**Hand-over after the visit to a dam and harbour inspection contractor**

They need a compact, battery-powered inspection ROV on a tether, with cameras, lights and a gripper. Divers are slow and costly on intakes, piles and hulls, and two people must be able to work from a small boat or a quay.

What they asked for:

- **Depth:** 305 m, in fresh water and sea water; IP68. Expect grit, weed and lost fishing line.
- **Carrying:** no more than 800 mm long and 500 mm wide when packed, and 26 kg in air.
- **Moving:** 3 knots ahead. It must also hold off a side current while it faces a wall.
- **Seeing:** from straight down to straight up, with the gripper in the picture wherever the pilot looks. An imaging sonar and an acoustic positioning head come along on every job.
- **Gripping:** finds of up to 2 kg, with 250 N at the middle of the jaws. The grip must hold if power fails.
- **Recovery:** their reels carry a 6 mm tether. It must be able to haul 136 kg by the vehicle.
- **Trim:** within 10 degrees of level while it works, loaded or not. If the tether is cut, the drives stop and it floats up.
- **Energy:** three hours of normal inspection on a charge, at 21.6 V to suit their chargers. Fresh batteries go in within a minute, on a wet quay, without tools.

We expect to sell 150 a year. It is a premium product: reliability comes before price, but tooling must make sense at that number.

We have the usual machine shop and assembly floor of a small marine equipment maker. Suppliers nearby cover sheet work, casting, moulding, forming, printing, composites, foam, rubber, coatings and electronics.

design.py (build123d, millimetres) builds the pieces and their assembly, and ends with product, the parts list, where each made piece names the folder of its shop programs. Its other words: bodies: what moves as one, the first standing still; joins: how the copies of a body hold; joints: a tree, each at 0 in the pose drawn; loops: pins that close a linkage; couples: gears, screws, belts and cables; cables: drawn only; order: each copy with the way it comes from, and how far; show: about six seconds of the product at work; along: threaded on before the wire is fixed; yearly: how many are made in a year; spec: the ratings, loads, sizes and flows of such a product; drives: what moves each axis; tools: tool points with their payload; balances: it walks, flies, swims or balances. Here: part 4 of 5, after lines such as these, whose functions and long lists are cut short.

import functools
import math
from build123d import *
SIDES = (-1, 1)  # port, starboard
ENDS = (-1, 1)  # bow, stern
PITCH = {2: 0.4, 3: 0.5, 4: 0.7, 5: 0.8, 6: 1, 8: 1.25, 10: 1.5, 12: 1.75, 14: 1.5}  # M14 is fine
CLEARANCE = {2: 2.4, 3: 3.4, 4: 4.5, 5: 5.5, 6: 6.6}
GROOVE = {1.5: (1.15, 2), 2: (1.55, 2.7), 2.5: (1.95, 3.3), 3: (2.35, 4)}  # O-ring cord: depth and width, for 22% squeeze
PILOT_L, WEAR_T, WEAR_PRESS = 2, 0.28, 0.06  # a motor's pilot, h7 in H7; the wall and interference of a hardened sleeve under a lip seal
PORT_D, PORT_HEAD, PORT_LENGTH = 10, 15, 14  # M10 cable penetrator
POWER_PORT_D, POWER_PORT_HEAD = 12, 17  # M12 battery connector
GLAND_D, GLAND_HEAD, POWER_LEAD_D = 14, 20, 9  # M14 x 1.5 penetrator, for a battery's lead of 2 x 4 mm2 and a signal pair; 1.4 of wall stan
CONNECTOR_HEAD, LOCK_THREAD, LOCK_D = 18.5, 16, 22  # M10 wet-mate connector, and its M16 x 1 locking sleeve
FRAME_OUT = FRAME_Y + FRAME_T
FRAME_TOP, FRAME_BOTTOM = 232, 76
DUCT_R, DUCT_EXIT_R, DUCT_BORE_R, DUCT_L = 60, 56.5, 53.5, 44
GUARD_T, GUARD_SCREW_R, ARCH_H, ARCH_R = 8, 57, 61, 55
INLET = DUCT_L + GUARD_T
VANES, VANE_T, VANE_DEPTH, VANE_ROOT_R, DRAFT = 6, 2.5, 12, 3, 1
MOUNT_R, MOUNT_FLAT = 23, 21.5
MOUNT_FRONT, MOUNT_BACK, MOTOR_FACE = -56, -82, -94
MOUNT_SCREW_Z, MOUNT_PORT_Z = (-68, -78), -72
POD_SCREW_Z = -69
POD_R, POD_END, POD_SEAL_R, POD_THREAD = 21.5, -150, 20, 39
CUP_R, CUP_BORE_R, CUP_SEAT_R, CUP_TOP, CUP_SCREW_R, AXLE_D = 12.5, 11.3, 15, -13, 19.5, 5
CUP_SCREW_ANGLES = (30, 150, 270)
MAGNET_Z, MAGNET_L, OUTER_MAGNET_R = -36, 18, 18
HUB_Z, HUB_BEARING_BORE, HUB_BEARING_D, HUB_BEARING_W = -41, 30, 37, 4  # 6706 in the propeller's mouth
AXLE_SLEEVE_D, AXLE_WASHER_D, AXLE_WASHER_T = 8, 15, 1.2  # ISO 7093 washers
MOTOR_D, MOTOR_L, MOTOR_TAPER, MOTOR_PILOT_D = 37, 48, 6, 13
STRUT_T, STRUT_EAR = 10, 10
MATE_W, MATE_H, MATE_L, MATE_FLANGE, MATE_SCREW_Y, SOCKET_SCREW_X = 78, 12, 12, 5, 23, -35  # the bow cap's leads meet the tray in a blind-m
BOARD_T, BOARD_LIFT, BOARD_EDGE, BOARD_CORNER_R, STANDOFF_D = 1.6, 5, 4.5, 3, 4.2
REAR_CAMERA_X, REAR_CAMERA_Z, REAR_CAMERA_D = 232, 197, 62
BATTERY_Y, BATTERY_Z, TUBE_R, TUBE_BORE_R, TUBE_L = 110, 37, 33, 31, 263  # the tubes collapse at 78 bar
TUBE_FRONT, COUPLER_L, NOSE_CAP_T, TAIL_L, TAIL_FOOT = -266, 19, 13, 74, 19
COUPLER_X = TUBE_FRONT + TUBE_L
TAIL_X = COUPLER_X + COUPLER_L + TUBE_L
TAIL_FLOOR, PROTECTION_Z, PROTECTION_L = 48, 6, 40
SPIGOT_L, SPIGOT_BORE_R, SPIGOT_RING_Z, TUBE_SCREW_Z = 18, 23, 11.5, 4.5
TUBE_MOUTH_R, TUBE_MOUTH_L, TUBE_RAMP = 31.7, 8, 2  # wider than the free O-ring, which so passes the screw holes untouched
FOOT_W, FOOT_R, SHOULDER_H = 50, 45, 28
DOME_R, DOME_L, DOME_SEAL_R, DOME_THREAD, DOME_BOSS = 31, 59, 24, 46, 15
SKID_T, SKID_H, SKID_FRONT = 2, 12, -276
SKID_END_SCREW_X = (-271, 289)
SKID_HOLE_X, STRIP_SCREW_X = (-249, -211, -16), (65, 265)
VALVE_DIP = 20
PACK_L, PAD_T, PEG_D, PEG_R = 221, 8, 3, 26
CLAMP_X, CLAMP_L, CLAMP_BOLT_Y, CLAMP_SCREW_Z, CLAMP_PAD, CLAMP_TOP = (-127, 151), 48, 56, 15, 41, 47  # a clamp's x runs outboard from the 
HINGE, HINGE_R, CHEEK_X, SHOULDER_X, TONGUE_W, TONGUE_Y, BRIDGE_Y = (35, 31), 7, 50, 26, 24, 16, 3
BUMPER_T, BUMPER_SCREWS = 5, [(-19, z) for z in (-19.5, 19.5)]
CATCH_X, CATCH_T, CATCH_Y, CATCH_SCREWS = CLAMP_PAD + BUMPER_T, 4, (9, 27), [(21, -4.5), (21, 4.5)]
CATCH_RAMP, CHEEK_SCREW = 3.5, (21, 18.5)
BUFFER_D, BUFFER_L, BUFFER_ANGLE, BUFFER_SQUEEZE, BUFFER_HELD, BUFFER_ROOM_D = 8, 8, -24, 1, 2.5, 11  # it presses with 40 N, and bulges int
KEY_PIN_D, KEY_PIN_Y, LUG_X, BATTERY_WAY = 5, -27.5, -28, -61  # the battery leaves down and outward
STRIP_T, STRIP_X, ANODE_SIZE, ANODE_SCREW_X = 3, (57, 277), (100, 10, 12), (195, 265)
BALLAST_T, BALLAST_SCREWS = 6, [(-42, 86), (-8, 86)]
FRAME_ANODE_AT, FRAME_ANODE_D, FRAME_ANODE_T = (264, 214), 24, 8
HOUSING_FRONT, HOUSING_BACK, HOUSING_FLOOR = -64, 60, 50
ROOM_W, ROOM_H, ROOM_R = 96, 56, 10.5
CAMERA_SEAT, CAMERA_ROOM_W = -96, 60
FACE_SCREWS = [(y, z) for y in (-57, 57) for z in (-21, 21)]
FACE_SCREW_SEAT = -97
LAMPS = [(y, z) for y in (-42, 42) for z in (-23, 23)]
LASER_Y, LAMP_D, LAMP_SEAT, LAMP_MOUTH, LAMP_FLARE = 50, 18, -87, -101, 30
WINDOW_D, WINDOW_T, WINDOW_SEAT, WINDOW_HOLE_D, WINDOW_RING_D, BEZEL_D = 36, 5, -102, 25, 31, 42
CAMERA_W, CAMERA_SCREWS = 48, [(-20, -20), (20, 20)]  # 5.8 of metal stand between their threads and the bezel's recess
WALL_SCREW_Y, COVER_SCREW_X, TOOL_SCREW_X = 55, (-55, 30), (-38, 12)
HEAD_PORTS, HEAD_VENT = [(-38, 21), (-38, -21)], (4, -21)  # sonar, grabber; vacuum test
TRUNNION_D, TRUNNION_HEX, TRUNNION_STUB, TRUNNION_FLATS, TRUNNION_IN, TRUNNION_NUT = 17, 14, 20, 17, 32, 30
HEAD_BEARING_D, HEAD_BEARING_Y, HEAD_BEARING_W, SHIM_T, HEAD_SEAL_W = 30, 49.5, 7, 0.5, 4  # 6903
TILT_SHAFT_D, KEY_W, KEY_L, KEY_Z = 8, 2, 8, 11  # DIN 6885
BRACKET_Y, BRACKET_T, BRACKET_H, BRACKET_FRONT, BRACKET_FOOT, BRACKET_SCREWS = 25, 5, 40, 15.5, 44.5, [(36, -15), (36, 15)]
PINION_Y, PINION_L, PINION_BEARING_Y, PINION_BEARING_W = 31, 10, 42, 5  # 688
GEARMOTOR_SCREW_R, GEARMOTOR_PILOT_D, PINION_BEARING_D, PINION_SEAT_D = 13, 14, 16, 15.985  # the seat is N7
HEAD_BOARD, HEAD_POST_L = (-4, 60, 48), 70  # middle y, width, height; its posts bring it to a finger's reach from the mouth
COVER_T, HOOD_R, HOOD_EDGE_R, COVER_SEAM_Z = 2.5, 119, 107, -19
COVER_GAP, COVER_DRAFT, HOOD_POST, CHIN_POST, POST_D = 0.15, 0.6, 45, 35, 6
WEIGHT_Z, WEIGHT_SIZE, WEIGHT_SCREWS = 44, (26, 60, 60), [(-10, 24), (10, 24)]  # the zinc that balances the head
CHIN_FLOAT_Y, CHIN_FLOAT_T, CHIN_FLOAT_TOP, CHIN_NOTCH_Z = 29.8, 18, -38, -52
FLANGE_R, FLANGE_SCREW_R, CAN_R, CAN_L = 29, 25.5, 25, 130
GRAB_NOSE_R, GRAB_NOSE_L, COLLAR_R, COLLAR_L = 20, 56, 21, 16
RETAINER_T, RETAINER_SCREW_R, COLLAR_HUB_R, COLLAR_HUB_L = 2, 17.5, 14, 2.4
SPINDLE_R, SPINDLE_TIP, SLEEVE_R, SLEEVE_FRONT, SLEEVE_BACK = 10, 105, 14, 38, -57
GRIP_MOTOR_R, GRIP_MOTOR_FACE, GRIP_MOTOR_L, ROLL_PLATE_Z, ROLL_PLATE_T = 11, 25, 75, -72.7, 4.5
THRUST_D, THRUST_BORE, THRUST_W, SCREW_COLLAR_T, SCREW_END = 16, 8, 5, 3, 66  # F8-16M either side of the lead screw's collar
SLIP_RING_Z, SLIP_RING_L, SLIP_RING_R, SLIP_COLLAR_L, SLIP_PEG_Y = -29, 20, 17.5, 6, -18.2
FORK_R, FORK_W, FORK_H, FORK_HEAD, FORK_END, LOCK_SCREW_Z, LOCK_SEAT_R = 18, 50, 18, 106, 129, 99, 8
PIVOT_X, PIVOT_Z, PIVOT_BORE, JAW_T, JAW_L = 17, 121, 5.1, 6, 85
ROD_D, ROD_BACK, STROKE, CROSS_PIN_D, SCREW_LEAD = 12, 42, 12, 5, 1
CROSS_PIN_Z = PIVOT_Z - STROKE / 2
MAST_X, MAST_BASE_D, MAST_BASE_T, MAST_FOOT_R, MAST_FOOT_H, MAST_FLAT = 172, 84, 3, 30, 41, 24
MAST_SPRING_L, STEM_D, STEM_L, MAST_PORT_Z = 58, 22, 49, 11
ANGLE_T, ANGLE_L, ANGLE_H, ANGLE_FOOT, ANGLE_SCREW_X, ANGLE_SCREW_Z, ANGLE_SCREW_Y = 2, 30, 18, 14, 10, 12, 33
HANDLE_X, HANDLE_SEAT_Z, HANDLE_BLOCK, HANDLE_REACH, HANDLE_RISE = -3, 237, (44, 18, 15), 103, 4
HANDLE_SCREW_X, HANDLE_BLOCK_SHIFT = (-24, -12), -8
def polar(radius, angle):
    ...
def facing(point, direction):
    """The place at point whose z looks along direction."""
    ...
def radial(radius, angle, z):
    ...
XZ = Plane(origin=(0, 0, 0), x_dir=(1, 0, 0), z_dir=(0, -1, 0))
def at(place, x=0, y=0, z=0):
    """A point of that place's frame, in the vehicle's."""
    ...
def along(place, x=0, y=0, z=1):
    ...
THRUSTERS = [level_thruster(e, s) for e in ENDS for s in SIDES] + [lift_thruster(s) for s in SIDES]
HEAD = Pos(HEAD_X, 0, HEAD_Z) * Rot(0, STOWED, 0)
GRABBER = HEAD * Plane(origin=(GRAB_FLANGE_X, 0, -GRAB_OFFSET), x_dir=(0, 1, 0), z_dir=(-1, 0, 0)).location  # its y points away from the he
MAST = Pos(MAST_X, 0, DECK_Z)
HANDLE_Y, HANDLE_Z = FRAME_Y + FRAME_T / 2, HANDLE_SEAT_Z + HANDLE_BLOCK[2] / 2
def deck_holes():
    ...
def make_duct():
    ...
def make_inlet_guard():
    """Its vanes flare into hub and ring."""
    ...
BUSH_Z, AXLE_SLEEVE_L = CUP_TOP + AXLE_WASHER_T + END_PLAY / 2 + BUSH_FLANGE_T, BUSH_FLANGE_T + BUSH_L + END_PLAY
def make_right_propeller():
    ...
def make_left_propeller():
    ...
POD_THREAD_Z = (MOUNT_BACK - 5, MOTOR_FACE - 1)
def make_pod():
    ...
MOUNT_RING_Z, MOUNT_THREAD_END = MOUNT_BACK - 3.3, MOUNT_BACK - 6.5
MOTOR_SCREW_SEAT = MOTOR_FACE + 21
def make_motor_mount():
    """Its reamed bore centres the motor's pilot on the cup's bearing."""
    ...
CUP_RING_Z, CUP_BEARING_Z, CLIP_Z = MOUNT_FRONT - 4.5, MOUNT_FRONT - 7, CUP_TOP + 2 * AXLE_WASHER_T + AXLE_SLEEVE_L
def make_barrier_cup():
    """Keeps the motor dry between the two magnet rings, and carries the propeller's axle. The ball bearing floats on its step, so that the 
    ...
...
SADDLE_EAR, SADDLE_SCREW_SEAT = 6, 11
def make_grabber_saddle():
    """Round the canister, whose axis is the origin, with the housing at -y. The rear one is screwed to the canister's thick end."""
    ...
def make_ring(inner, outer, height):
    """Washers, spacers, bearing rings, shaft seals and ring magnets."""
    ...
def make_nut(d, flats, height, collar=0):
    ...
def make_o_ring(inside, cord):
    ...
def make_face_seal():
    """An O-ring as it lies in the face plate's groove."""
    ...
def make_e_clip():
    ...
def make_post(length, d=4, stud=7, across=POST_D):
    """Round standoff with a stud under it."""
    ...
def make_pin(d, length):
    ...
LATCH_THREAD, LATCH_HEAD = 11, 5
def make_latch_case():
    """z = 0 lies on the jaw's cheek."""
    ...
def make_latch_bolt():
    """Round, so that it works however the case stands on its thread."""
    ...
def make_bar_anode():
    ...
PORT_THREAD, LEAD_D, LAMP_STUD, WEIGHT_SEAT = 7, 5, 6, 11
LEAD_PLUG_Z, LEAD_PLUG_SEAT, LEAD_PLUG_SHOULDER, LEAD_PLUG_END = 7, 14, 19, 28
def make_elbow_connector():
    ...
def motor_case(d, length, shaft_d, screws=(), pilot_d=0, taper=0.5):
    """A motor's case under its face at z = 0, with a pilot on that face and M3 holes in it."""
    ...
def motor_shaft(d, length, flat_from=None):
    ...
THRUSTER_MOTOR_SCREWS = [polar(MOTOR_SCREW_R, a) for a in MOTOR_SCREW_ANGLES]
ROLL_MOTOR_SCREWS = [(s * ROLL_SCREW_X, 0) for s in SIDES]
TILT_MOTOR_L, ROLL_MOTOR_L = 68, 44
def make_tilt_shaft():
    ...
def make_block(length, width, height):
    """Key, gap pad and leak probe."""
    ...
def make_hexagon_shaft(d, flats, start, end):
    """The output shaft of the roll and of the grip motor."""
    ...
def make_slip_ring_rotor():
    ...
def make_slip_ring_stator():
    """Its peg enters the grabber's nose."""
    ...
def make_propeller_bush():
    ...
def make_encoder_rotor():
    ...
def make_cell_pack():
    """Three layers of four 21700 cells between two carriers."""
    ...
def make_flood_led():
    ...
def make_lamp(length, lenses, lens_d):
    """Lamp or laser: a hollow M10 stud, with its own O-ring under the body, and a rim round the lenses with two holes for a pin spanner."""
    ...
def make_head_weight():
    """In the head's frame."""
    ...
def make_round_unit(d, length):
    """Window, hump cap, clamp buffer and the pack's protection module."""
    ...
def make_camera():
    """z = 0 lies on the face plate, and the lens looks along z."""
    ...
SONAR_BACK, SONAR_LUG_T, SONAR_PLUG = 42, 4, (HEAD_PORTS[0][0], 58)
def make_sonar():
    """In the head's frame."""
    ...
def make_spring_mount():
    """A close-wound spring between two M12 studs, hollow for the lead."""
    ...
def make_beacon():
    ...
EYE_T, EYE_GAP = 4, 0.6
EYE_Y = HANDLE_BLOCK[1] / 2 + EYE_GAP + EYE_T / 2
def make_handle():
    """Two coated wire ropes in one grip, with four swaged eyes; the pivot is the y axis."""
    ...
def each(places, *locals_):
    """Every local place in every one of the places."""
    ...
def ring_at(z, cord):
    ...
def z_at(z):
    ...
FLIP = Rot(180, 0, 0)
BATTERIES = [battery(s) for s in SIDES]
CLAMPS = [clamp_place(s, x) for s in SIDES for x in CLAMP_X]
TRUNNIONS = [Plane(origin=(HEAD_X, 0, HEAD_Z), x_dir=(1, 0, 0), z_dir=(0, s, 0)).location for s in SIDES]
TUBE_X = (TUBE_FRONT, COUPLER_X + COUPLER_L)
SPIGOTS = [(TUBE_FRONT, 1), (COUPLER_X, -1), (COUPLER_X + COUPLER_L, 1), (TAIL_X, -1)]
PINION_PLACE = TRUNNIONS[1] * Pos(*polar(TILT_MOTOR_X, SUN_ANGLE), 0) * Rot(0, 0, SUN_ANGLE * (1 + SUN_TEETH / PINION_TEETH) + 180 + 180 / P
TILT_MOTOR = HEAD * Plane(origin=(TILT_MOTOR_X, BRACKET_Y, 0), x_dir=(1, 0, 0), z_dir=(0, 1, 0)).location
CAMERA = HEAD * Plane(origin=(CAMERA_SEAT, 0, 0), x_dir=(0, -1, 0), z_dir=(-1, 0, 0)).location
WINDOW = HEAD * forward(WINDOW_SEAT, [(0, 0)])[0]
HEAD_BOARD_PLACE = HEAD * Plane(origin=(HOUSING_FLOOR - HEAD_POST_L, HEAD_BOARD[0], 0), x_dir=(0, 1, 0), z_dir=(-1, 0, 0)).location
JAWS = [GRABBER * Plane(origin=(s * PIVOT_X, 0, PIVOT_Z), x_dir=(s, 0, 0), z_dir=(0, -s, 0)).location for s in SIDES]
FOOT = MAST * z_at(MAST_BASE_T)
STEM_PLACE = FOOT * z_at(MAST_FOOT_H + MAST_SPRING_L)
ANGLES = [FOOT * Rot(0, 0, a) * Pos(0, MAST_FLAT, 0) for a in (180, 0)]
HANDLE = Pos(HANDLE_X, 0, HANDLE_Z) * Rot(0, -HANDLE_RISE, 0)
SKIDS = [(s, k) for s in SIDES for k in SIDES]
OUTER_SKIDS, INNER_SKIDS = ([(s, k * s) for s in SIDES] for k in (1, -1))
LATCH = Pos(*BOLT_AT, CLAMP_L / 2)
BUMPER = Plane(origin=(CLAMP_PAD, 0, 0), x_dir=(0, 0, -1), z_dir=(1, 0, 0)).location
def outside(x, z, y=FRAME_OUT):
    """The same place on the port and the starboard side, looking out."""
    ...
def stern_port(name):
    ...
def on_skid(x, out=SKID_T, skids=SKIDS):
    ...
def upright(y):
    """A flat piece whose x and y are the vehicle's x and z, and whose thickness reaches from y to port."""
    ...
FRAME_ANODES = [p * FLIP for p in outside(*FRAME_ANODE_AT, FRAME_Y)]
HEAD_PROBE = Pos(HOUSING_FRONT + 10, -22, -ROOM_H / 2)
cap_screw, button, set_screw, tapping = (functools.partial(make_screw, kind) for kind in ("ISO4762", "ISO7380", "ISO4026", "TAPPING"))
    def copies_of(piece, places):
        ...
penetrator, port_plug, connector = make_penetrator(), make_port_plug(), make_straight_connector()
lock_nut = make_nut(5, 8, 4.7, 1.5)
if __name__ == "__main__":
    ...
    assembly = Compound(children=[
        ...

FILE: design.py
        stern_port("vent") * port_plug,  # Vent plug-1

        *copies_of(make_motor_mount(), THRUSTERS),  # Motor mount
        *copies_of(motor_case(MOTOR_D, MOTOR_L, 5, THRUSTER_MOTOR_SCREWS, MOTOR_PILOT_D, MOTOR_TAPER), each(THRUSTERS, z_at(MOTOR_FACE))),  # Thruster stator
        *copies_of(motor_shaft(5, 26, 12), each(THRUSTERS, z_at(MOTOR_FACE) * Rot(0, 0, 90))),  # Thruster rotor
        *copies_of(cap_screw(3, 25), each(THRUSTERS, *(Pos(x, y, MOTOR_SCREW_SEAT) for x, y in THRUSTER_MOTOR_SCREWS))),  # Motor screw
        *copies_of(make_magnet_carrier(), THRUSTERS),  # Magnet carrier
        *copies_of(set_screw(3, 4), each(THRUSTERS, radial(6, 90, MOUNT_PORT_Z))),  # Carrier set screw
        *copies_of(make_ring(12, 16.2, 6), each(THRUSTERS, z_at(CUP_BEARING_Z))),  # Carrier bearing inner
        *copies_of(make_ring(16.3, 24, 6), each(THRUSTERS, z_at(CUP_BEARING_Z))),  # Carrier bearing outer
        *copies_of(make_ring(14, 2 * CUP_BORE_R - 0.8, MAGNET_L), each(THRUSTERS, z_at(MAGNET_Z))),  # Inner magnet
        *copies_of(make_barrier_cup(), THRUSTERS),  # Barrier cup
        *copies_of(make_o_ring(27.5, 1.5), each(THRUSTERS, ring_at(CUP_RING_Z, 1.5))),  # Cup O-ring
        *copies_of(make_pod(), THRUSTERS),  # Pod
        *copies_of(make_o_ring(37.5, 1.5), each(THRUSTERS, ring_at(MOUNT_RING_Z, 1.5))),  # Pod O-ring
        *copies_of(make_inlet_guard(), THRUSTERS),  # Inlet guard
        *copies_of(button(3, 18), each(THRUSTERS, *(Pos(*polar(CUP_SCREW_R, a), -DUCT_L) for a in CUP_SCREW_ANGLES))),  # Cup screw
        *copies_of(make_right_propeller(), THRUSTERS[1::2]),  # Right propeller
        *copies_of(make_left_propeller(), THRUSTERS[::2]),  # Left propeller
        *copies_of(make_ring(2 * CUP_R + 1, 2 * OUTER_MAGNET_R, MAGNET_L), each(THRUSTERS, z_at(MAGNET_Z))),  # Outer magnet
        *copies_of(make_propeller_bush(), each(THRUSTERS, z_at(BUSH_Z))),  # Propeller bush
        *copies_of(make_ring(HUB_BEARING_BORE, 33.4, HUB_BEARING_W), each(THRUSTERS, z_at(HUB_Z))),  # Propeller bearing inner
        *copies_of(make_ring(33.5, HUB_BEARING_D, HUB_BEARING_W), each(THRUSTERS, z_at(HUB_Z))),  # Propeller bearing outer
        *copies_of(make_ring(AXLE_D, AXLE_SLEEVE_D, AXLE_SLEEVE_L), each(THRUSTERS, z_at(CUP_TOP + AXLE_WASHER_T))),  # Axle sleeve
        *copies_of(make_ring(5.3, AXLE_WASHER_D, AXLE_WASHER_T), each(THRUSTERS, z_at(CUP_TOP), z_at(CLIP_Z - AXLE_WASHER_T))),  # Propeller washer
        *copies_of(make_e_clip(), each(THRUSTERS, z_at(CLIP_Z + 0.025))),  # Propeller clip
        *copies_of(make_duct(), THRUSTERS),  # Duct
        *copies_of(tapping(2.2, 13), each(THRUSTERS, *(Pos(*polar(GUARD_SCREW_R, a), -INLET) * FLIP for a in range(0, 360, 360 // VANES)))),  # Guard screw
        *copies_of(penetrator, each(THRUSTERS, radial(MOUNT_FLAT, 90, MOUNT_PORT_Z))),  # Thruster penetrator
        *copies_of(button(3, 6), each(THRUSTERS, radial(MOUNT_R, -90, POD_SCREW_Z))),  # Pod screw
        *copies_of(cap_screw(4, 16), [facing(Vector(at(t, z=z)) + Vector(way) * (MOUNT_FLAT + STRUT_T), way) for t, way in zip(THRUSTERS, [(0, 0, -1)] * 4 + [(1, 0, 0)] * 2) for z in MOUNT_SCREW_Z]),  # Mount screw

        *copies_of(make_coupler(), each(BATTERIES, z_at(COUPLER_X))),  # Coupler
        *copies_of(make_battery_tube(), each(BATTERIES, *map(z_at, TUBE_X))),  # Battery tube
        *copies_of(make_nose_cap(), each(BATTERIES, z_at(TUBE_FRONT))),  # Nose cap
        *copies_of(make_tail_cap(), each(BATTERIES, z_at(TAIL_X))),  # Tail cap
        *copies_of(make_o_ring(58, 2.5), each(BATTERIES, *(z_at(z + way * (SPIGOT_RING_Z + GROOVE[2.5][1] / 2)) for z, way in SPIGOTS))),  # Battery O-ring
        *copies_of(button(3, 6), each(BATTERIES, *(p * z_at(TUBE_R - TUBE_MOUTH_R) for z, way in SPIGOTS for p in spigot_screws(z, way)))),  # Tube screw
        *copies_of(make_cell_pack(), each(BATTERIES, z_at(TUBE_X[1] + SPIGOT_L))),  # Cell pack
        *copies_of(make_pack_pad(), each(BATTERIES, z_at(TAIL_X - SPIGOT_L - PAD_T + 1))),  # Pack pad
        *copies_of(make_round_unit(2 * SPIGOT_BORE_R - 0.4, PROTECTION_L), each(BATTERIES, z_at(TAIL_X + PROTECTION_Z))),  # Pack protection
        *copies_of(make_flood_led(), each(BATTERIES, z_at(TUBE_FRONT + LED_SEAT) * FLIP)),  # Flood LED
        *copies_of(button(3, 6), each(BATTERIES, *(Pos(s * LED_SCREW_X, 0, TUBE_FRONT + LED_SEAT - 2) * FLIP for s in SIDES))),  # LED screw
        *copies_of(make_dome(), each(BATTERIES, z_at(TUBE_FRONT - NOSE_CAP_T))),  # Dome
        *copies_of(make_o_ring(44.5, 2), each(BATTERIES, ring_at(TUBE_FRONT + DOME_RING_Z, 2))),  # Dome O-ring
        *copies_of(make_elbow_connector(), [Pos(COUPLER_X + COUPLER_L / 2, s * BATTERY_Y, BATTERY_Z + SPOT_R) for s in SIDES]),  # Battery connector
        *copies_of(port_plug, each(BATTERIES, radial(SPOT_R, 180 + VALVE_DIP, COUPLER_X + COUPLER_L / 2) * Rot(0, 0, 30))),  # Relief valve
        *copies_of(make_skid(), [upright(s * BATTERY_Y + k * FOOT_W / 2 + SKID_T * (k > 0)) for s, k in SKIDS]),  # Skid
        *copies_of(button(3, 6), [p for x in SKID_END_SCREW_X for p in on_skid(x)]),  # Skid end screw
        *copies_of(cap_screw(5, 8), on_skid(COUPLER_X + COUPLER_L / 2)),  # Skid screw
        *copies_of(make_trim_strip(), [upright(s * (BATTERY_Y + FOOT_W / 2 + SKID_T) + STRIP_T * (s > 0)) for s in SIDES]),  # Trim strip
        *copies_of(cap_screw(5, 8), [p for x in STRIP_SCREW_X for p in on_skid(x, SKID_T + STRIP_T, OUTER_SKIDS)]),  # Ballast screw
        *copies_of(make_bar_anode(), [Plane(origin=(sum(ANODE_SCREW_X) / 2, s * (BATTERY_Y - FOOT_W / 2 - SKID_T), SKID_H / 2), x_dir=(1, 0, 0), z_dir=(0, -s, 0)).location for s in SIDES]),  # Battery anode
        *copies_of(cap_screw(5, 18), [p for x in ANODE_SCREW_X for p in on_skid(x, SKID_T + ANODE_SIZE[2], INNER_SKIDS)]),  # Battery anode screw
        *copies_of(make_nut(5, 8, 2.7), [p for xs, skids in ((STRIP_SCREW_X, OUTER_SKIDS), (ANODE_SCREW_X, INNER_SKIDS)) for x in xs for p in on_skid(x, 0, skids)]),  # Ballast nut
        *copies_of(make_sea_ballast(), [upright(s * FRAME_OUT + BALLAST_T * (s > 0)) for s in SIDES]),  # Sea ballast
        *copies_of(button(5, 12), [p for x, z in BALLAST_SCREWS for p in outside(x, z, FRAME_OUT + BALLAST_T)]),  # Sea ballast screw
        *copies_of(make_ring(CLEARANCE[5], FRAME_ANODE_D, FRAME_ANODE_T), FRAME_ANODES),  # Frame anode
        *copies_of(button(5, 14), each(FRAME_ANODES, z_at(FRAME_ANODE_T))),  # Frame anode screw
        *copies_of(make_clamp_saddle(), CLAMPS),  # Clamp saddle
        *copies_of(cap_screw(5, 14), each(CLAMPS, *(facing((CLAMP_BACK + 8, CLAMP_BOLT_Y, s * CLAMP_SCREW_Z), (1, 0, 0)) for s in SIDES))),  # Saddle screw

        *copies_of(make_pin(KEY_PIN_D, 16), each(CLAMPS[1::2], facing((CLAMP_BACK, KEY_PIN_Y, 0), (1, 0, 0)))),  # Key pin
        *copies_of(make_catch_plate(), each(CLAMPS, BUMPER * z_at(BUMPER_T))),  # Catch plate
        *copies_of(button(4, 16), each(CLAMPS, *(BUMPER * Pos(z, y, BUMPER_T + CATCH_T) for y, z in CATCH_SCREWS))),  # Catch screw
        *copies_of(make_clamp_jaw(), CLAMPS),  # Clamp jaw
        *copies_of(make_ring(5.3, 10, 0.5), each(CLAMPS, *(facing((*HINGE, s * (TONGUE_W / 2 + 0.05)), (0, 0, s)) for s in SIDES))),  # Hinge washer
        *copies_of(cap_screw(5, 55), each(CLAMPS, Pos(*HINGE, CLAMP_L / 2))),  # Hinge bolt
        *copies_of(lock_nut, each(CLAMPS, Pos(*HINGE, -CLAMP_L / 2) * FLIP)),  # Hinge nut
        *copies_of(make_latch_case(), each(CLAMPS, LATCH)),  # Latch case
        *copies_of(make_latch_bolt(), each(CLAMPS, LATCH)),  # Latch bolt
        *copies_of(make_round_unit(BUFFER_D, BUFFER_L), each(CLAMPS, BUFFER_SEAT)),  # Clamp buffer
        *copies_of(make_bumper(), each(CLAMPS, BUMPER)),  # Bumper
        *copies_of(button(4, 14), each(CLAMPS, *(BUMPER * Pos(z, y, BUMPER_T) for y, z in BUMPER_SCREWS))),  # Bumper screw
        *copies_of(button(4, 8), each(CLAMPS, facing((CHEEK_X, *CHEEK_SCREW), (1, 0, 0)))),  # Cheek screw

        *copies_of(make_trunnion(), TRUNNIONS),  # Trunnion
        *copies_of(make_nut(TRUNNION_STUB, TRUNNION_NUT, 10), each(TRUNNIONS, z_at(FRAME_OUT))),  # Trunnion nut
        *copies_of(penetrator, each(TRUNNIONS, z_at(TRUNNION_OUT))),  # Trunnion penetrator
        *copies_of(make_ring(TRUNNION_D, 21.2, HEAD_BEARING_W), each(TRUNNIONS, z_at(HEAD_BEARING_Y))),  # Head bearing inner
        *copies_of(make_ring(21.3, HEAD_BEARING_D, HEAD_BEARING_W), each(TRUNNIONS, z_at(HEAD_BEARING_Y))),  # Head bearing outer
        *copies_of(make_ring(21, HEAD_BEARING_D, SHIM_T), each(TRUNNIONS, z_at(HEAD_SHIM_Y))),  # Seal shim
        *copies_of(make_ring(TRUNNION_STUB - WEAR_PRESS, TRUNNION_STUB + 2 * WEAR_T, HEAD_SEAL_W + 0.5), each(TRUNNIONS, z_at(TRUNNION_FLANGE_Y) * FLIP)),  # Trunnion sleeve
        *copies_of(make_ring(TRUNNION_STUB + 2 * WEAR_T - 0.4, HEAD_BEARING_D, HEAD_SEAL_W), each(TRUNNIONS, z_at(HEAD_SHIM_Y + SHIM_T))),  # Head seal
        TRUNNIONS[1] * z_at(TRUNNION_IN) * make_sun_gear(),  # Sun gear-1
        TRUNNIONS[1] * radial(TRUNNION_HEX / 2 + 5.98, 0, TRUNNION_IN + GEAR_SCREW_Z) * set_screw(4, 6),  # Sun set screw-1
        TRUNNIONS[0] * z_at(ROOM_W / 2 - 7) * make_encoder_rotor(),  # Encoder rotor-1
        TRUNNIONS[0] * z_at(ROOM_W / 2 - 7) * make_ring(19.2, 30, 7),  # Encoder stator-1
        HEAD * make_head_housing(),  # Head housing-1
        HEAD * make_motor_bracket(),  # Motor bracket-1
        *copies_of(cap_screw(4, 10), each([HEAD], *forward(BRACKET_FOOT, BRACKET_SCREWS))),  # Bracket screw
        TILT_MOTOR * motor_case(32, TILT_MOTOR_L, TILT_SHAFT_D, gearmotor_screws(), GEARMOTOR_PILOT_D),  # Tilt motor-1
        PINION_PLACE * z_at(BRACKET_Y) * make_tilt_shaft(),  # Tilt shaft-1
        PINION_PLACE * Pos(KEYWAY_TOP - 0.2 - KEY_W / 2, 0, BRACKET_Y + KEY_Z - KEY_L / 2) * make_block(KEY_W, KEY_W, KEY_L),  # Pinion key-1
        *copies_of(button(3, 10), [TILT_MOTOR * Pos(x, y, BRACKET_T) for x, y in gearmotor_screws()]),  # Tilt motor screw
        PINION_PLACE * z_at(PINION_Y) * make_pinion(),  # Pinion-1
        PINION_PLACE * z_at(PINION_BEARING_Y) * make_ring(TILT_SHAFT_D, 10.6, PINION_BEARING_W),  # Pinion bearing inner-1
        PINION_PLACE * z_at(PINION_BEARING_Y) * make_ring(10.7, PINION_BEARING_D, PINION_BEARING_W),  # Pinion bearing outer-1
        HEAD_BOARD_PLACE * make_head_board(),  # Head board-1
        *copies_of(make_post(HEAD_POST_L, 3, 4.5, 5), each([HEAD], *forward(HOUSING_FLOOR, head_board_holes()))),  # Board post
        *copies_of(button(3, 8), each([HEAD], *forward(HOUSING_FLOOR - HEAD_POST_L - BOARD_T, head_board_holes()))),  # Head board screw
        HEAD * facing((HOUSING_BACK, *HEAD_VENT), (1, 0, 0)) * port_plug,  # Head vent plug-1
        HEAD * HEAD_PROBE * make_block(12, 8, 3),  # Head leak probe-1
        *copies_of(penetrator, [*(HEAD * facing((HOUSING_BACK, y, z), (1, 0, 0)) for y, z in HEAD_PORTS), GRABBER * z_at(-CAN_L) * FLIP]),  # Head penetrator
        HEAD * make_face_plate(),  # Face plate-1
        HEAD * ACROSS.offset(HOUSING_FRONT - GROOVE[2][0] / 2).location * make_face_seal(),  # Face O-ring-1
        *copies_of(cap_screw(4, 40), each([HEAD], *forward(FACE_SCREW_SEAT, FACE_SCREWS))),  # Face screw
        WINDOW * z_at(-GROOVE[2][0] / 2) * make_o_ring(WINDOW_RING_D - 2, 2),  # Window O-ring-1
        WINDOW * make_round_unit(WINDOW_D, WINDOW_T),  # Window-1
        WINDOW * make_bezel(),  # Bezel-1
        *copies_of(make_lamp(13, [polar(3.2, a) for a in (90, 210, 330)], 4.5), each([HEAD], *forward(LAMP_SEAT, LAMPS))),  # Lamp
        *copies_of(make_lamp(14, [(0, 0)], 7), each([HEAD], *forward(LAMP_SEAT, LASERS))),  # Laser
        CAMERA * make_camera(),  # Camera-1
        *copies_of(button(3, 8), [HEAD * facing((CAMERA_SEAT + 3, y, z), (1, 0, 0)) for y, z in CAMERA_SCREWS]),  # Camera screw
        HEAD * make_sonar(),  # Sonar-1
        *copies_of(button(4, 12), [HEAD * p * z_at(SONAR_LUG_T) for p in wall_screws(TOOL_SCREW_X, 1)]),  # Sonar screw
        HEAD * make_head_weight(),  # Head weight-1
        *copies_of(cap_screw(4, 16), each([HEAD], *weight_screws(HOUSING_BACK + WEIGHT_SEAT))),  # Weight screw
        HEAD * make_hood(),  # Hood-1
        *copies_of(make_post(HOOD_POST), each([HEAD], *wall_screws(COVER_SCREW_X, 1))),  # Hood post
        *copies_of(cap_screw(4, 10), [HEAD * p * z_at(HOOD_POST + COVER_T) for p in wall_screws(COVER_SCREW_X, 1)]),  # Hood screw
        HEAD * make_chin(),  # Chin-1
        *copies_of(make_chin_float(), [HEAD * XZ.offset(y).location for y in (CHIN_FLOAT_Y, -CHIN_FLOAT_Y - CHIN_FLOAT_T)]),  # Chin float
        *copies_of(make_post(CHIN_POST), each([HEAD], *wall_screws(COVER_SCREW_X, -1))),  # Chin post
        *copies_of(cap_screw(4, 10), [HEAD * p * z_at(CHIN_POST + COVER_T) for p in wall_screws(COVER_SCREW_X, -1)]),  # Chin screw

        GRABBER * make_canister(),  # Canister-1
        *copies_of(make_grabber_saddle(), each([GRABBER], *map(z_at, SADDLE_Z))),  # Grabber saddle
        GRABBER * radial(CAN_R + SADDLE_SCREW_SEAT, -90, SADDLE_Z[1]) * cap_screw(4, 16),  # Canister screw-1
        *copies_of(button(4, 12), [HEAD * p * z_at(SADDLE_EAR) for p in wall_screws(TOOL_SCREW_X, -1)]),  # Grabber screw
        GRABBER * z_at(ROLL_PLATE_Z) * make_roll_plate(),  # Roll plate-1
        *copies_of(cap_screw(3, 16), [GRABBER * Pos(x, y, ROLL_PLATE_Z + ROLL_CUP_L) for x, y in ROLL_PLATE_SCREWS]),  # Roll plate screw
        GRABBER * z_at(ROLL_PLATE_Z) * motor_case(24, ROLL_MOTOR_L, 8, ROLL_MOTOR_SCREWS, ROLL_PILOT_D),  # Roll motor-1
        GRABBER * z_at(ROLL_PLATE_Z) * make_hexagon_shaft(8, DOG_W, ROLL_FLOOR, HUB_BACK + DOG_L - 1 - ROLL_PLATE_Z),  # Roll shaft-1
        *copies_of(button(3, 6), [GRABBER * Pos(x, y, ROLL_PLATE_Z + ROLL_SCREW_SEAT) for x, y in ROLL_MOTOR_SCREWS]),  # Roll motor screw
        GRABBER * z_at(SLIP_RING_Z) * make_slip_ring_stator(),  # Slip ring stator-1
        GRABBER * z_at(SLIP_RING_Z - SLIP_COLLAR_L) * make_slip_ring_rotor(),  # Slip ring rotor-1
        GRABBER * radial(SLEEVE_R + 3, 0, SLIP_RING_Z - SLIP_COLLAR_L / 2) * set_screw(3, 3),  # Slip ring set screw-1
        GRABBER * z_at(HUB_BACK) * make_ring(2 * HUB_STEM_R, 17.1, REAR_BEARING_W),  # Rear bearing inner-1
        GRABBER * z_at(HUB_BACK) * make_ring(17.2, REAR_BEARING_D, REAR_BEARING_W),  # Rear bearing outer-1
        GRABBER * make_drive_hub(),  # Drive hub-1
        GRABBER * z_at(HUB_FRONT) * make_ring(16, 2 * GRIP_MOTOR_R, SHIM_T),  # Motor shim-1
        *copies_of(button(3, 6), [GRABBER * radial(SLEEVE_R, a, HUB_SCREW_Z) for a in (0, 180)]),  # Hub screw
        GRABBER * make_spindle(),  # Spindle-1
        GRABBER * z_at(GRIP_MOTOR_FACE) * motor_case(2 * GRIP_MOTOR_R, GRIP_MOTOR_L, 6),  # Grip motor-1
        GRABBER * z_at(GRIP_MOTOR_FACE) * make_hexagon_shaft(6, GRIP_HEX, 0, GRIP_HEX_L - 0.5),  # Grip shaft-1
        GRABBER * make_lead_screw(),  # Lead screw-1
        *copies_of(make_ring(THRUST_BORE, THRUST_D - 0.2, THRUST_W / 2 - 0.02), [GRABBER * z_at(THRUST_Z0[0] + THRUST_W) * FLIP, GRABBER * z_at(THRUST_Z0[1])]),  # Thrust bearing inner
        *copies_of(make_ring(THRUST_BORE + 0.2, THRUST_D, THRUST_W / 2 - 0.02), [GRABBER * z_at(THRUST_Z0[0]), GRABBER * z_at(THRUST_SEAT) * FLIP]),  # Thrust bearing outer
        *copies_of(set_screw(4, 3), [GRABBER * radial(SLEEVE_R, a, GRIP_SET_SCREW_Z) for a in (0, 180)]),  # Grip set screw
        GRABBER * z_at(SLEEVE_FRONT) * make_ring(2 * SPINDLE_R, 23.8, 7),  # Front bearing inner-1
        GRABBER * z_at(SLEEVE_FRONT) * make_ring(23.9, 32, 7),  # Front bearing outer-1
        GRABBER * make_grabber_nose(),  # Grabber nose-1
        GRABBER * ring_at(NOSE_RING_Z, 1.5) * make_o_ring(40.5, 1.5),  # Nose O-ring-1
        GRABBER * z_at(ROLL_SEAL_Z - 2) * make_ring(2 * SPINDLE_R - WEAR_PRESS, 2 * (SPINDLE_R + WEAR_T), 8),  # Roll sleeve-1
        GRABBER * z_at(ROLL_SEAL_Z) * make_ring(2 * (SPINDLE_R + WEAR_T) - 0.4, 30, 5),  # Roll seal-1
        GRABBER * z_at(GRAB_NOSE_L) * make_seal_retainer(),  # Seal retainer-1
        *copies_of(cap_screw(2, 6), [GRABBER * Pos(x, y, GRAB_NOSE_L + RETAINER_T) for x, y in RETAINER_SCREWS]),  # Retainer screw
        *copies_of(cap_screw(3, 10), [GRABBER * Pos(*polar(FLANGE_SCREW_R, a), 5) for a in FLANGE_SCREW_ANGLES]),  # Flange screw
        GRABBER * z_at(COLLAR_Z) * make_collar(),  # Collar-1
        GRABBER * make_fork(),  # Fork-1
        *copies_of(cap_screw(6, 12), [GRABBER * radial(LOCK_SEAT_R + 12, a, LOCK_SCREW_Z) for a in (0, 180)]),  # Lock screw
        GRABBER * make_push_rod(),  # Push rod-1
        *copies_of(make_o_ring(9.5, 1.5), [GRABBER * ring_at(z, 1.5) for z in ROD_RING_Z]),  # Rod O-ring
        GRABBER * facing((0, -ROD_D / 2, CROSS_PIN_Z), (0, 1, 0)) * make_pin(CROSS_PIN_D, ROD_D),  # Cross pin-1
        *copies_of(make_jaw(), JAWS),  # Jaw
        *copies_of(cap_screw(5, 25), [GRABBER * facing((s * PIVOT_X, -FORK_H / 2, PIVOT_Z), (0, -1, 0)) for s in SIDES]),  # Pivot screw
        *copies_of(lock_nut, [GRABBER * facing((s * PIVOT_X, FORK_H / 2, PIVOT_Z), (0, 1, 0)) for s in SIDES]),  # Pivot nut

        MAST * make_mast_base(),  # Mast base-1
        FOOT * make_mast_foot(),  # Mast foot-1
        *copies_of(make_mast_angle(), ANGLES),  # Mast angle
        *copies_of(button(4, 8), each(ANGLES, *(facing((e * ANGLE_SCREW_X, ANGLE_T, ANGLE_SCREW_Z), (0, 1, 0)) for e in ENDS))),  # Angle screw
        *copies_of(button(3, 8), each(ANGLES, *(Pos(e * ANGLE_SCREW_X, ANGLE_SCREW_Y - MAST_FLAT, ANGLE_T) for e in ENDS))),  # Mast screw
        FOOT * z_at(MAST_FOOT_H) * make_spring_mount(),  # Spring mount-1
        FOOT * radial(MAST_FLAT - 7, -90, MAST_LOCK_Z) * z_at(-5) * cap_screw(5, 6),  # Mast lock screw-1
        FOOT * radial(MAST_BACK, 0, MAST_PORT_Z) * connector,  # Mast connector-1
        STEM_PLACE * make_mast_stem(),  # Mast stem-1
        STEM_PLACE * z_at(STEM_L) * make_beacon(),  # Beacon-1
        *copies_of(make_handle_block(), [Pos(HANDLE_X, s * HANDLE_Y, HANDLE_Z) for s in SIDES]),  # Handle block
        *copies_of(cap_screw(3, 20), [Pos(x, s * HANDLE_Y, HANDLE_SEAT_Z + HANDLE_BLOCK[2] - HANDLE_SCREW_SINK) for s in SIDES for x in HANDLE_SCREW_X]),  # Handle block screw
        HANDLE * make_handle(),  # Handle-1
        *copies_of(make_ring(5.3, 10, 0.5), [facing((HANDLE_X, s * HANDLE_Y + k * (HANDLE_BLOCK[1] / 2 + 0.05), HANDLE_Z), (0, k, 0)) for s in SIDES for k in SIDES]),  # Wave washer
        *copies_of(cap_screw(5, 35), outside(HANDLE_X, HANDLE_Z, HANDLE_Y + EYE_Y + EYE_T / 2)),  # Handle bolt
        *copies_of(lock_nut, [p * FLIP for p in outside(HANDLE_X, HANDLE_Z, HANDLE_Y - EYE_Y - EYE_T / 2)]),  # Handle nut
    ])


# The product

BLACK, CARBON, NYLON, STEEL = "#17181a anodised", "#26282c plastic", "#2b2c2e plastic", "stainless steel"
ALUMINIUM, SHEET, STAINLESS, ACETAL = "aluminium 6061-T6", "aluminium 5052-H32", "stainless steel 316", "acetal (POM)"
MADE = {
    (ALUMINIUM, BLACK): ["Frame plate", "Strut", "Lift strut", "Shell block", "Hull tube", "Bow cap", "Stern cap", "Motor mount", "Pod", "Coupler", "Battery tube", "Nose cap", "Tail cap", "Head housing",
                         "Face plate", "Canister", "Grabber saddle", "Grabber nose", "Fork", "Jaw", "Handle block", "Mast stem", "Tether bar", "Bezel"],
    (ALUMINIUM, "aluminium"): ["Motor bracket", "Roll plate", "Drive hub", "Mast foot", "Magnet carrier"],
    ("aluminium 7075-T6", BLACK): ["Sun gear"],
    (SHEET, BLACK): ["Deck plate", "Mast base", "Seal retainer"],
    (SHEET, "aluminium"): ["Tray"],
    (STAINLESS, STEEL): ["Skid", "Catch plate", "Mast angle", "Trim strip"],
    (STAINLESS, "#202124 paint"): ["Sea ballast"],
    ("alloy steel 42CrMo4", "steel"): ["Pinion", "Lead screw"],
    ("titanium grade 2", "titanium"): ["Barrier cup", "Trunnion", "Spindle"],
    ("phosphor bronze", "nickel"): ["Push rod"],
    ("ABS", CARBON): ["Port shell", "Starboard shell"],
    ("foam", "#1d1e21 plastic"): ["Port fore float", "Starboard fore float", "Port aft float", "Starboard aft float", "Cheek panel", "Fore panel", "Mid panel", "Hull float", "Keel float", "Bow float", "Chin float", "Pack pad"],
    ("PP-GF30", NYLON): ["Duct", "Inlet guard"],
    ("PA12", NYLON): ["Right propeller", "Left propeller"],
    ("ASA", NYLON): ["Hood", "Chin"],
    (ACETAL, NYLON): ["Clamp saddle", "Clamp jaw", "Bumper"],
    (ACETAL, "#8a8f92 plastic"): ["Collar"],
    ("acrylic", "#d5d7d6 plastic"): ["Dome"],
    ("FR4", "green plastic"): ["Power board", "Control board", "Head board"],
    (ACETAL, "white plastic"): ["Tray shoe"],
}
STANDARD = {  # screws in metal go in with thread locker, and with barrier paste where the sea reaches them
    "ISO7380 M3x6": ["Board screw", "LED screw", "Roll motor screw", "Hub screw", "Tube screw", "Skid end screw", "Pod screw"], "ISO7380 M3x8": ["Shell screw", "Deck screw", "Mast screw", "Camera screw", "Head board screw", "Bow socket screw"],
    "ISO7380 M3x10": ["Tilt motor screw", "Bow plug screw", "Shoe screw"], "ISO7380 M3x18": ["Cup screw"], "ISO7380 M4x8": ["Tray screw", "Angle screw", "Cheek screw"], "ISO7380 M4x10": ["Rear camera screw"], "ISO7380 M4x12": ["Sonar screw", "Grabber screw"],
    "ISO7380 M4x14": ["Bumper screw"], "ISO7380 M4x16": ["Catch screw"], "ISO7380 M4x18": ["Block screw"], "ISO7380 M5x12": ["Sea ballast screw"], "ISO7380 M5x14": ["Frame anode screw"], "ISO7380 M6x16": ["Frame screw"],
    "ISO4762 M2x6": ["Retainer screw"], "ISO4762 M3x10": ["Flange screw"], "ISO4762 M3x16": ["Roll plate screw"], "ISO4762 M3x20": ["Handle block screw"], "ISO4762 M3x25": ["Motor screw"], "ISO4762 M4x10": ["Bracket screw", "Hood screw", "Chin screw"],
    "ISO4762 M4x16": ["Mount screw", "Canister screw", "Weight screw"], "ISO4762 M4x18": ["Log screw"], "ISO4762 M4x40": ["Face screw"], "ISO4762 M5x6": ["Mast lock screw"], "ISO4762 M5x8": ["Skid screw", "Ballast screw"],
    "ISO4762 M5x14": ["Saddle screw"], "ISO4762 M5x16": ["Strut screw"], "ISO4762 M5x18": ["Battery anode screw"], "ISO4762 M5x25": ["Pivot screw"], "ISO4762 M5x30": ["Root screw"], "ISO4762 M5x35": ["Handle bolt"], "ISO4762 M5x55": ["Hinge bolt"],
    "ISO4762 M6x100": ["Short bolt"], "ISO4762 M6x130": ["Long aft bolt"], "ISO4762 M6x140": ["Long fore bolt"], "ISO4762 M6x12": ["Lock screw"], "ISO4026 M3x3": ["Slip ring set screw"], "ISO4026 M3x4": ["Carrier set screw"],
    "ISO4026 M4x3": ["Grip set screw"], "ISO4026 M4x6": ["Sun set screw"], "TAPPING 2.2x13": ["Guard screw"], "TAPPING 3.5x19": ["Flank screw"], "ISO4035 M5": ["Ballast nut"], "ISO4035 M20x1.5": ["Trunnion nut"],
    "ISO7040 M5": ["Pivot nut", "Handle nut", "Hinge nut"], "ISO7089 M6": ["Float washer"], "DIN137 M5": ["Wave washer"], "DIN6799 4": ["Propeller clip"], "ISO2338 5x12": ["Cross pin"], "ISO2338 5x16": ["Key pin"], "STANDOFF M3x8": ["Standoff"],
    "BEARING 6901": ["Carrier bearing inner", "Carrier bearing outer"], "BEARING 6903": ["Head bearing inner", "Head bearing outer"], "BEARING 6804": ["Front bearing inner", "Front bearing outer"],
    "BEARING 6001": ["Rear bearing inner", "Rear bearing outer"], "BEARING 688": ["Pinion bearing inner", "Pinion bearing outer"],
    "ORING 117x3": ["Hull O-ring"], "ORING 58x2.5": ["Battery O-ring"], "ORING 44.5x2": ["Dome O-ring"], "ORING 37.5x1.5": ["Pod O-ring"], "ORING 40.5x1.5": ["Nose O-ring"], "ORING 29x2": ["Window O-ring"], "ORING 27.5x1.5": ["Cup O-ring"], "ORING 9.5x1.5": ["Rod O-ring"],
}


def thread(male, d, start, end, pitch=None):
    return {"male": male, "d": d, "pitch": pitch or PITCH[d], "from": list(start), "to": list(end)}


def face_taps(places):
    return [thread(False, 3, (x, y, 0), (x, y, -6)) for x, y in places]


def unit(name, material, finish, grams, threads=()):
    return {"bought": name, "material": material, "finish": finish, "grams": grams, **({"threads": list(threads)} if threads else {})}


PORT, POWER_PORT, GLAND, STUD = ([thread(True, d, (0, 0, 0), (0, 0, -length))] for d, length in ((PORT_D, PORT_THREAD), (POWER_PORT_D, PORT_THREAD), (GLAND_D, PORT_THREAD), (PORT_D, LAMP_STUD)))
THRUSTER_MOTOR = "brushless motor 37 x 48 mm, 21.6 V 195 W, 3200 rpm"
TILT_GEARMOTOR = "planetary gear motor 32 mm, 21.6 V 12 W, 400:1, 8 mm keyed shaft for 400 N across it, with a holding brake that slips at 4 N m"
ROLL_GEARMOTOR = "planetary gear motor 24 mm, 21.6 V 5 W, 370:1"
GRIP_GEARMOTOR = "planetary gear motor 22 x 75 mm, 21.6 V 20 W, 84:1, with Hall counter"
THRUST_BEARING, LATCH_UNIT = "thrust ball bearing F8-16M, 8 x 16 x 5, 3.9 kN", "index plunger M8 with 5 mm pin and pull ring, 4 mm stroke, 8 N"
WET_BEARING = "open full-ceramic ball bearing 6706, 30 x 37 x 4, for running in water"
COUPLING, ENCODER, SLIP_RING = "magnet coupling 0.7 N m, 8 poles, encapsulated", "absolute magnetic ring encoder 5 V, 14 bit", "through-bore slip ring 28 mm, 6 x 2 A, with absolute angle sensor 5 V"
PENETRATOR = unit("cable penetrator M10 for 5 mm cable, with O-ring", ALUMINIUM, BLACK, 6, PORT)
PROBE, VENT = unit("leak probe 3.3 to 5 V, self-adhesive", "FR4", "black plastic", 1), unit("vacuum test plug M10", ALUMINIUM, BLACK, 4, PORT)
BOUGHT = {
    "Thruster stator": unit(THRUSTER_MOTOR, "steel", "steel", 190, face_taps(THRUSTER_MOTOR_SCREWS)), "Thruster rotor": unit(THRUSTER_MOTOR, "steel", "steel", 7),
    "Inner magnet": unit(COUPLING, "neodymium magnet", "nickel", 29), "Outer magnet": unit(COUPLING, "steel", STEEL, 55),

    "Propeller bush": unit("flanged polymer plain bearing 8 x 12 x 11, for water", "PPS-GF40", "black plastic", 1.3), "Propeller washer": unit("washer ISO 7093 5.3 x 15 x 1.2", STAINLESS, STEEL, 1.5),
    "Propeller bearing inner": unit(WET_BEARING, "zirconia ceramic", "white plastic", 2.5), "Propeller bearing outer": unit(WET_BEARING, "zirconia ceramic", "white plastic", 3),
    "Axle sleeve": unit("ground ceramic shaft sleeve 5 x 8 x 11.3", "zirconia ceramic", "white plastic", 2.1),
    "Tilt motor": unit(TILT_GEARMOTOR, "steel", "steel", 290, face_taps(gearmotor_screws())), "Tilt shaft": unit(TILT_GEARMOTOR, "steel", "steel", 13), "Pinion key": unit("parallel key DIN 6885 2 x 2 x 8", "steel", "steel", 0.3),
    "Roll motor": unit(ROLL_GEARMOTOR, "steel", "steel", 95, face_taps(ROLL_MOTOR_SCREWS)), "Roll shaft": unit(ROLL_GEARMOTOR, "steel", "steel", 5),
    "Grip motor": unit(GRIP_GEARMOTOR, "steel", "steel", 160), "Grip shaft": unit(GRIP_GEARMOTOR, "steel", "steel", 3), "Thrust bearing inner": unit(THRUST_BEARING, "steel", "steel", 2), "Thrust bearing outer": unit(THRUST_BEARING, "steel", "steel", 2),
    "Encoder rotor": unit(ENCODER, "steel", "nickel", 5), "Encoder stator": unit(ENCODER, "PBT-GF30", "black plastic", 6),
    "Slip ring rotor": unit(SLIP_RING, "PBT-GF30", "black plastic", 16, [thread(False, 3, (SLIP_RING_R, 0, SLIP_COLLAR_L / 2), (SLEEVE_R, 0, SLIP_COLLAR_L / 2))]), "Slip ring stator": unit(SLIP_RING, "PBT-GF30", "black plastic", 14),
    "Roll sleeve": unit("shaft wear sleeve 20 x 20.56 x 8, hardened and plunge-ground", STAINLESS, STEEL, 1.1), "Trunnion sleeve": unit("shaft wear sleeve 20 x 20.56 x 4.5, hardened and plunge-ground", STAINLESS, STEEL, 0.6),
    "Head seal": unit("rotary shaft seal 20 x 30 x 4, for 35 bar", "rubber NBR", "black rubber", 4), "Roll seal": unit("rotary shaft seal 20 x 30 x 5, for 35 bar", "rubber NBR", "black rubber", 4),
    "Face O-ring": unit("O-ring 97 x 2", "rubber NBR", "black rubber", 1), "Seal shim": unit("shim washer 21 x 30 x 0.5", STAINLESS, STEEL, 1.3), "Motor shim": unit("shim washer DIN 988 16 x 22 x 0.5", STAINLESS, STEEL, 0.7),
    "Deck grommet": unit("slit cable grommet 5.4 x 18 x 3", "rubber EPDM", "black rubber", 1.5), "Clamp buffer": unit("rubber buffer 8 x 8, 70 Shore A", "rubber EPDM", "black rubber", 0.5),
    "Hinge washer": unit("light wave spring 5.3 x 10, 1.2 free, 20 N at 0.5", "stainless spring steel 301", STEEL, 0.1),
    "Gap pad": unit("thermal gap pad 24 x 11 x 1.5, 6 W/mK", "silicone", "grey rubber", 1), "Leak probe": PROBE, "Head leak probe": PROBE,
    "Latch case": unit(LATCH_UNIT, STAINLESS, STEEL, 5, [thread(True, 8, (0, 0, 0), (0, 0, -LATCH_THREAD))]), "Latch bolt": unit(LATCH_UNIT, STAINLESS, STEEL, 6),
    "Frame anode": unit("zinc disc anode 24 x 8", "zinc", "zinc", 24), "Battery anode": unit("zinc bar anode 100 x 10 x 12", "zinc", "zinc", 81),
    "Head weight": unit("zinc block anode {} x {} x {}".format(*WEIGHT_SIZE), "zinc", "zinc", 645),
    "Hull connector": unit("keyed wet-mate bulkhead connector M10, 8 poles 12 A, with M16 x 1 locking thread", ALUMINIUM, BLACK, 9, [*PORT, thread(True, LOCK_THREAD, (0, 0, LEAD_PLUG_SEAT), (0, 0, LEAD_PLUG_Z), 1)]),
    "Lead plug": unit("keyed wet-mate plug, 8 poles 12 A, moulded on its lead", "rubber CR", "black rubber", 5),
    "Locking sleeve": unit("locking sleeve M16 x 1 for a wet-mate plug", ACETAL, "black plastic", 3.5, [thread(False, LOCK_THREAD, (0, 0, LEAD_PLUG_Z + 0.5), (0, 0, LEAD_PLUG_SHOULDER - 2), 1)]),
    "Battery penetrator": unit("cable penetrator M14 x 1.5 for 9 mm cable, with O-ring", ALUMINIUM, BLACK, 9, GLAND),
    "Bow plug": unit("blind-mate plug with two tapered guide pins, 14 poles 12 A and 12 signal poles", "PBT-GF30", "black plastic", 22),
    "Bow socket": unit("floating blind-mate socket with two guide holes, 14 poles 12 A and 12 signal poles", "PBT-GF30", "black plastic", 27, [thread(False, 3, (SOCKET_SCREW_X, s * MATE_SCREW_Y, 0), (SOCKET_SCREW_X, s * MATE_SCREW_Y, -7)) for s in SIDES]),
    "Hull penetrator": PENETRATOR, "Thruster penetrator": PENETRATOR, "Trunnion penetrator": PENETRATOR, "Head penetrator": PENETRATOR,
    "Tether connector": unit("keyed wet-mate connector M10, 2 poles, with its plug", "rubber CR", "black rubber", 40, PORT), "Mast connector": unit("keyed wet-mate connector M10, 4 poles, with its plug", "rubber CR", "black rubber", 40, PORT),
    "Battery connector": unit("keyed wet-mate elbow connector M12, 2 poles 40 A and 2 signal poles, with its plug", "rubber CR", "black rubber", 40, POWER_PORT),
    "Depth sensor": unit("pressure and temperature sensor 40 bar 3.3 V, M10", STAINLESS, STEEL, 10, PORT), "Vent plug": VENT, "Head vent plug": VENT, "Relief valve": unit("pressure relief valve M10", ALUMINIUM, BLACK, 4, PORT),
    "Cell pack": unit("lithium-ion cell pack 6S2P 21700, 21.6 V 9 Ah 90 A, with cell taps and thermistor", "steel", "blue plastic", 910),
    "Pack protection": unit("battery protection module 6S 40 A, with fuse, two-way switch, balancer, enable and serial line, and 12 W lamp driver", "FR4", "black plastic", 60),
    "Flood LED": unit("LED floodlight module 12 W, 1500 lm", ALUMINIUM, "white plastic", 9),
    "Thruster driver": unit("sensorless brushless driver 35 V 20 A, reversing, 2 mohm", "FR4", "blue plastic", 25), "Modem": unit("tether modem and video computer module 5 V 6 W", "FR4", "blue plastic", 35),
    "Camera": unit("4K camera module 5 V 2 W, with 135 degree lens and two Ethernet ports", "FR4", "black plastic", 45), "Window": unit("sapphire window 36 x 5", "glass", "clear", 20),
    "Lamp": unit("sealed LED lamp 18 mm with M10 stud and O-ring, 21.6 V 12 W, 1500 lm, with driver", ALUMINIUM, "#b9cdbf plastic", 11, STUD), "Laser": unit("sealed laser pointer 18 mm with M10 stud and O-ring, 5 V 5 mW", ALUMINIUM, "#6c7073 plastic", 11, STUD),
    "Sonar": unit("multibeam imaging sonar 750 kHz, 21.6 V 20 W", ALUMINIUM, BLACK, 960),
    "Velocity log": unit("Doppler velocity log 21.6 V 4 W", ALUMINIUM, BLACK, 170),
    "Rear camera": unit("rear camera in a 305 m housing, 21.6 V 3 W", ALUMINIUM, BLACK, 380, [thread(False, 4, (0, FRAME_TOP - REAR_CAMERA_Z, x - REAR_CAMERA_X), (0, FRAME_TOP - REAR_CAMERA_Z - 8, x - REAR_CAMERA_X)) for x, _, _ in deck_holes()[-2:]]),
    "Beacon": unit("acoustic positioning head with GPS antenna and compass, 21.6 V 3 W", "PC", "#3a3c40 plastic", 160),
    "Spring mount": unit("antenna spring mount M12", STAINLESS, STEEL, 170, [thread(True, 12, (0, 0, 0), (0, 0, -13)), thread(True, 12, (0, 0, MAST_SPRING_L), (0, 0, MAST_SPRING_L + 13))]),
    "Handle": unit("coated wire-rope handle with four swaged eyes", STAINLESS, "#2c2d30 plastic", 120),
    **{name: unit(f"round standoff M{d} x {length}, male and female", ALUMINIUM, BLACK, grams, [thread(True, d, (0, 0, 0), (0, 0, -stud)), thread(False, d, (0, 0, length), (0, 0, length - 10))])
       for name, d, length, stud, grams in (("Hood post", 4, HOOD_POST, 7, 3.2), ("Chin post", 4, CHIN_POST, 7, 2.5), ("Board post", 3, HEAD_POST_L, 4.5, 3.6))},
    "Hump cap": unit("blanking cap 20 x 4", ALUMINIUM, "aluminium", 3),
    "Shell washer": unit("rubber washer 3.6 x 7 x 1", "rubber EPDM", "black rubber", 0.1),
}
PLANNED_THREADS = {
    "Lead screw": [thread(True, 6, (0, 0, SCREW_END), (0, 0, SCREW_START))], "Push rod": [thread(False, 6, (0, 0, ROD_BACK), (0, 0, ROD_BACK + ROD_THREAD))],
    "Pod": [thread(False, POD_THREAD, (0, 0, POD_THREAD_Z[0]), (0, 0, POD_THREAD_Z[1]), 1)], "Motor mount": [thread(True, POD_THREAD, (0, 0, MOTOR_FACE), (0, 0, MOUNT_THREAD_END), 1)],
    "Dome": [thread(False, DOME_THREAD, (0, 0, DOME_THREAD_Z[0]), (0, 0, DOME_THREAD_Z[1]), 1.5)], "Nose cap": [thread(True, DOME_THREAD, (0, 0, LED_SEAT), (0, 0, LED_SEAT + 6.5), 1.5)],
}
pieces = {name: {"folder": name.lower().replace(" ", "_"), "material": material, "finish": finish} for (material, finish), group in MADE.items() for name in group}
pieces |= {name: {"bought": size, **({} if size.startswith("ORING") else {"material": STAINLESS, "finish": STEEL})} for size, group in STANDARD.items() for name in group} | BOUGHT
for name, planned in PLANNED_THREADS.items():
    pieces[name]["threads"] = planned


def named(piece, count, batch=0):
    """The copies of one batch of count."""
    return [f"{piece}-{batch * count + k + 1}" for k in range(count)]


def one(*names, k=0):
    return [f"{name}-{k + 1}" for name in names]


def put(copies, way, travel):
    return {"put": [copies] if isinstance(copies, str) else copies, "from": [round(v, 6) for v in way], "travel": travel}


def first(copy):
    return {"put": [copy]}


def group(name, *steps):
    return {"group": name, "steps": list(steps)}


def put_each(piece, places, batch=0, travel=30):
    """Each copy comes in along the z of its place."""
    return [put(copy, along(place), travel) for copy, place in zip(named(piece, len(places), batch), places)]


def both_sides(piece, pairs, travel=30):
    """Copies that alternate between port and starboard, each from its own side."""
    return [put([f"{piece}-{2 * k + 1 + (s > 0)}" for k in pairs], (0, s, 0), travel) for s in SIDES]


def thruster_steps(k):
    t = THRUSTERS[k]
    nose, tail, port = along(t), along(t, z=-1), along(t, 0, 1, 0)
    c = lambda name: f"{name}-{k + 1}"
    washers, (strut, foot) = named("Propeller washer", 2, k), (c("Strut"), DOWNWARD) if k < 4 else (f"Lift strut-{k - 3}", ASTERN)
    return [
        group(f"carrier {k}", first(c("Magnet carrier")), put(one("Carrier bearing inner", "Carrier bearing outer", k=k), tail, 35), put(c("Inner magnet"), nose, 25)),
        group(f"cup {k}", first(c("Barrier cup")), put(c("Cup O-ring"), tail, 10)),
        group(f"propeller {k}", first(PROPELLERS[k]), put(c("Propeller bush"), tail, 40), put(c("Outer magnet"), tail, 25), put(one("Propeller bearing inner", "Propeller bearing outer", k=k), tail, 10)),
        group(f"thruster {k}", first(c("Motor mount")), put(c("Pod O-ring"), tail, 20), put(one("Thruster stator", "Thruster rotor", k=k), tail, 40), put(named("Motor screw", 2, k), nose, 55), put(f"@carrier {k}", nose, 35),
              put(c("Carrier set screw"), port, 30), put(c("Pod"), tail, 55), put(f"@cup {k}", nose, 45), put(c("Inlet guard"), nose, 55), put(named("Cup screw", 3, k), nose, 50),
              put(washers[0], nose, 20), put(c("Axle sleeve"), nose, 20), put(f"@propeller {k}", nose, 50), put(washers[1], nose, 10), put(c("Propeller clip"), along(t, -1, 0, 0), 12),
              put(c("Duct"), nose, 50), put(named("Guard screw", VANES, k), tail, 20), put(c("Thruster penetrator"), port, 15), put(c("Pod screw"), along(t, 0, -1, 0), 10), put(strut, foot, 20), put(named("Mount screw", 2, k), foot, 25)),
    ]


def battery_steps(k):
    bow, stern, b = (-1, 0, 0), (1, 0, 0), BATTERIES[k]
    rings, tubes = named("Battery O-ring", 4, k), named("Battery tube", 2, k)
    c = lambda name: f"{name}-{k + 1}"
    out, inboard = (0, SIDES[k], 0), (0, -SIDES[k], 0)
    pair = lambda name, j=0: [f"{name}-{k + 1 + 2 * n + 4 * j}" for n in range(2)]
    skids = [put(pair("Ballast nut"), out, 20), put(pair("Ballast nut", 1), inboard, 20),
             *(step for j, s in enumerate(SIDES) for n in [2 * k + j + 1] for step in (put(f"Skid-{n}", (0, s, 0), 20), put([f"Skid end screw-{n}", f"Skid end screw-{n + 4}", f"Skid screw-{n}"], (0, s, 0), 20))),
             put(c("Trim strip"), out, 10), put(pair("Ballast screw"), out, 20), put(c("Battery anode"), inboard, 10), put(pair("Battery anode screw"), inboard, 25)]
    return [
        group(f"nose {k}", first(c("Nose cap")), put(rings[0], stern, 15), put(c("Dome O-ring"), bow, 20), put(c("Flood LED"), bow, 15), put(named("LED screw", 2, k), bow, 20), put(c("Dome"), bow, 35)),
        group(f"tail {k}", first(c("Tail cap")), put(rings[3], bow, 15), put(c("Pack protection"), bow, 80)),
        group(f"battery {k}", first(c("Coupler")), put(rings[1], bow, 15), put(rings[2], stern, 15), put(c("Battery connector"), (0, 0, 1), 15), put(c("Relief valve"), along(b * radial(0, 180 + VALVE_DIP, 0)), 15),
              put(tubes[0], bow, 25), put(tubes[1], stern, 25), put(c("Cell pack"), stern, 250), put(c("Pack pad"), stern, 30), put(f"@nose {k}", bow, 25), put(f"@tail {k}", stern, 25),
              put(named("Tube screw", 8, k)[::2], (0, 1, 0), 15), put(named("Tube screw", 8, k)[1::2], (0, -1, 0), 15), *skids),
    ]


def clamp_steps(k):
    out, side = along(CLAMPS[k], 1, 0, 0), along(CLAMPS[k])
    c = lambda name: f"{name}-{k + 1}"
    return [
        group(f"jaw {k}", first(c("Clamp jaw")), put(c("Clamp buffer"), along(CLAMPS[k] * BUFFER_SEAT), 10), put(c("Bumper"), out, 20), put([*named("Bumper screw", 2, k), c("Cheek screw")], out, 20), put(one("Latch case", "Latch bolt", k=k), side, 25)),
        group(f"saddle {k}", first(c("Clamp saddle")), *([put(f"Key pin-{k // 2 + 1}", out, 20)] if k % 2 else [])),
    ]
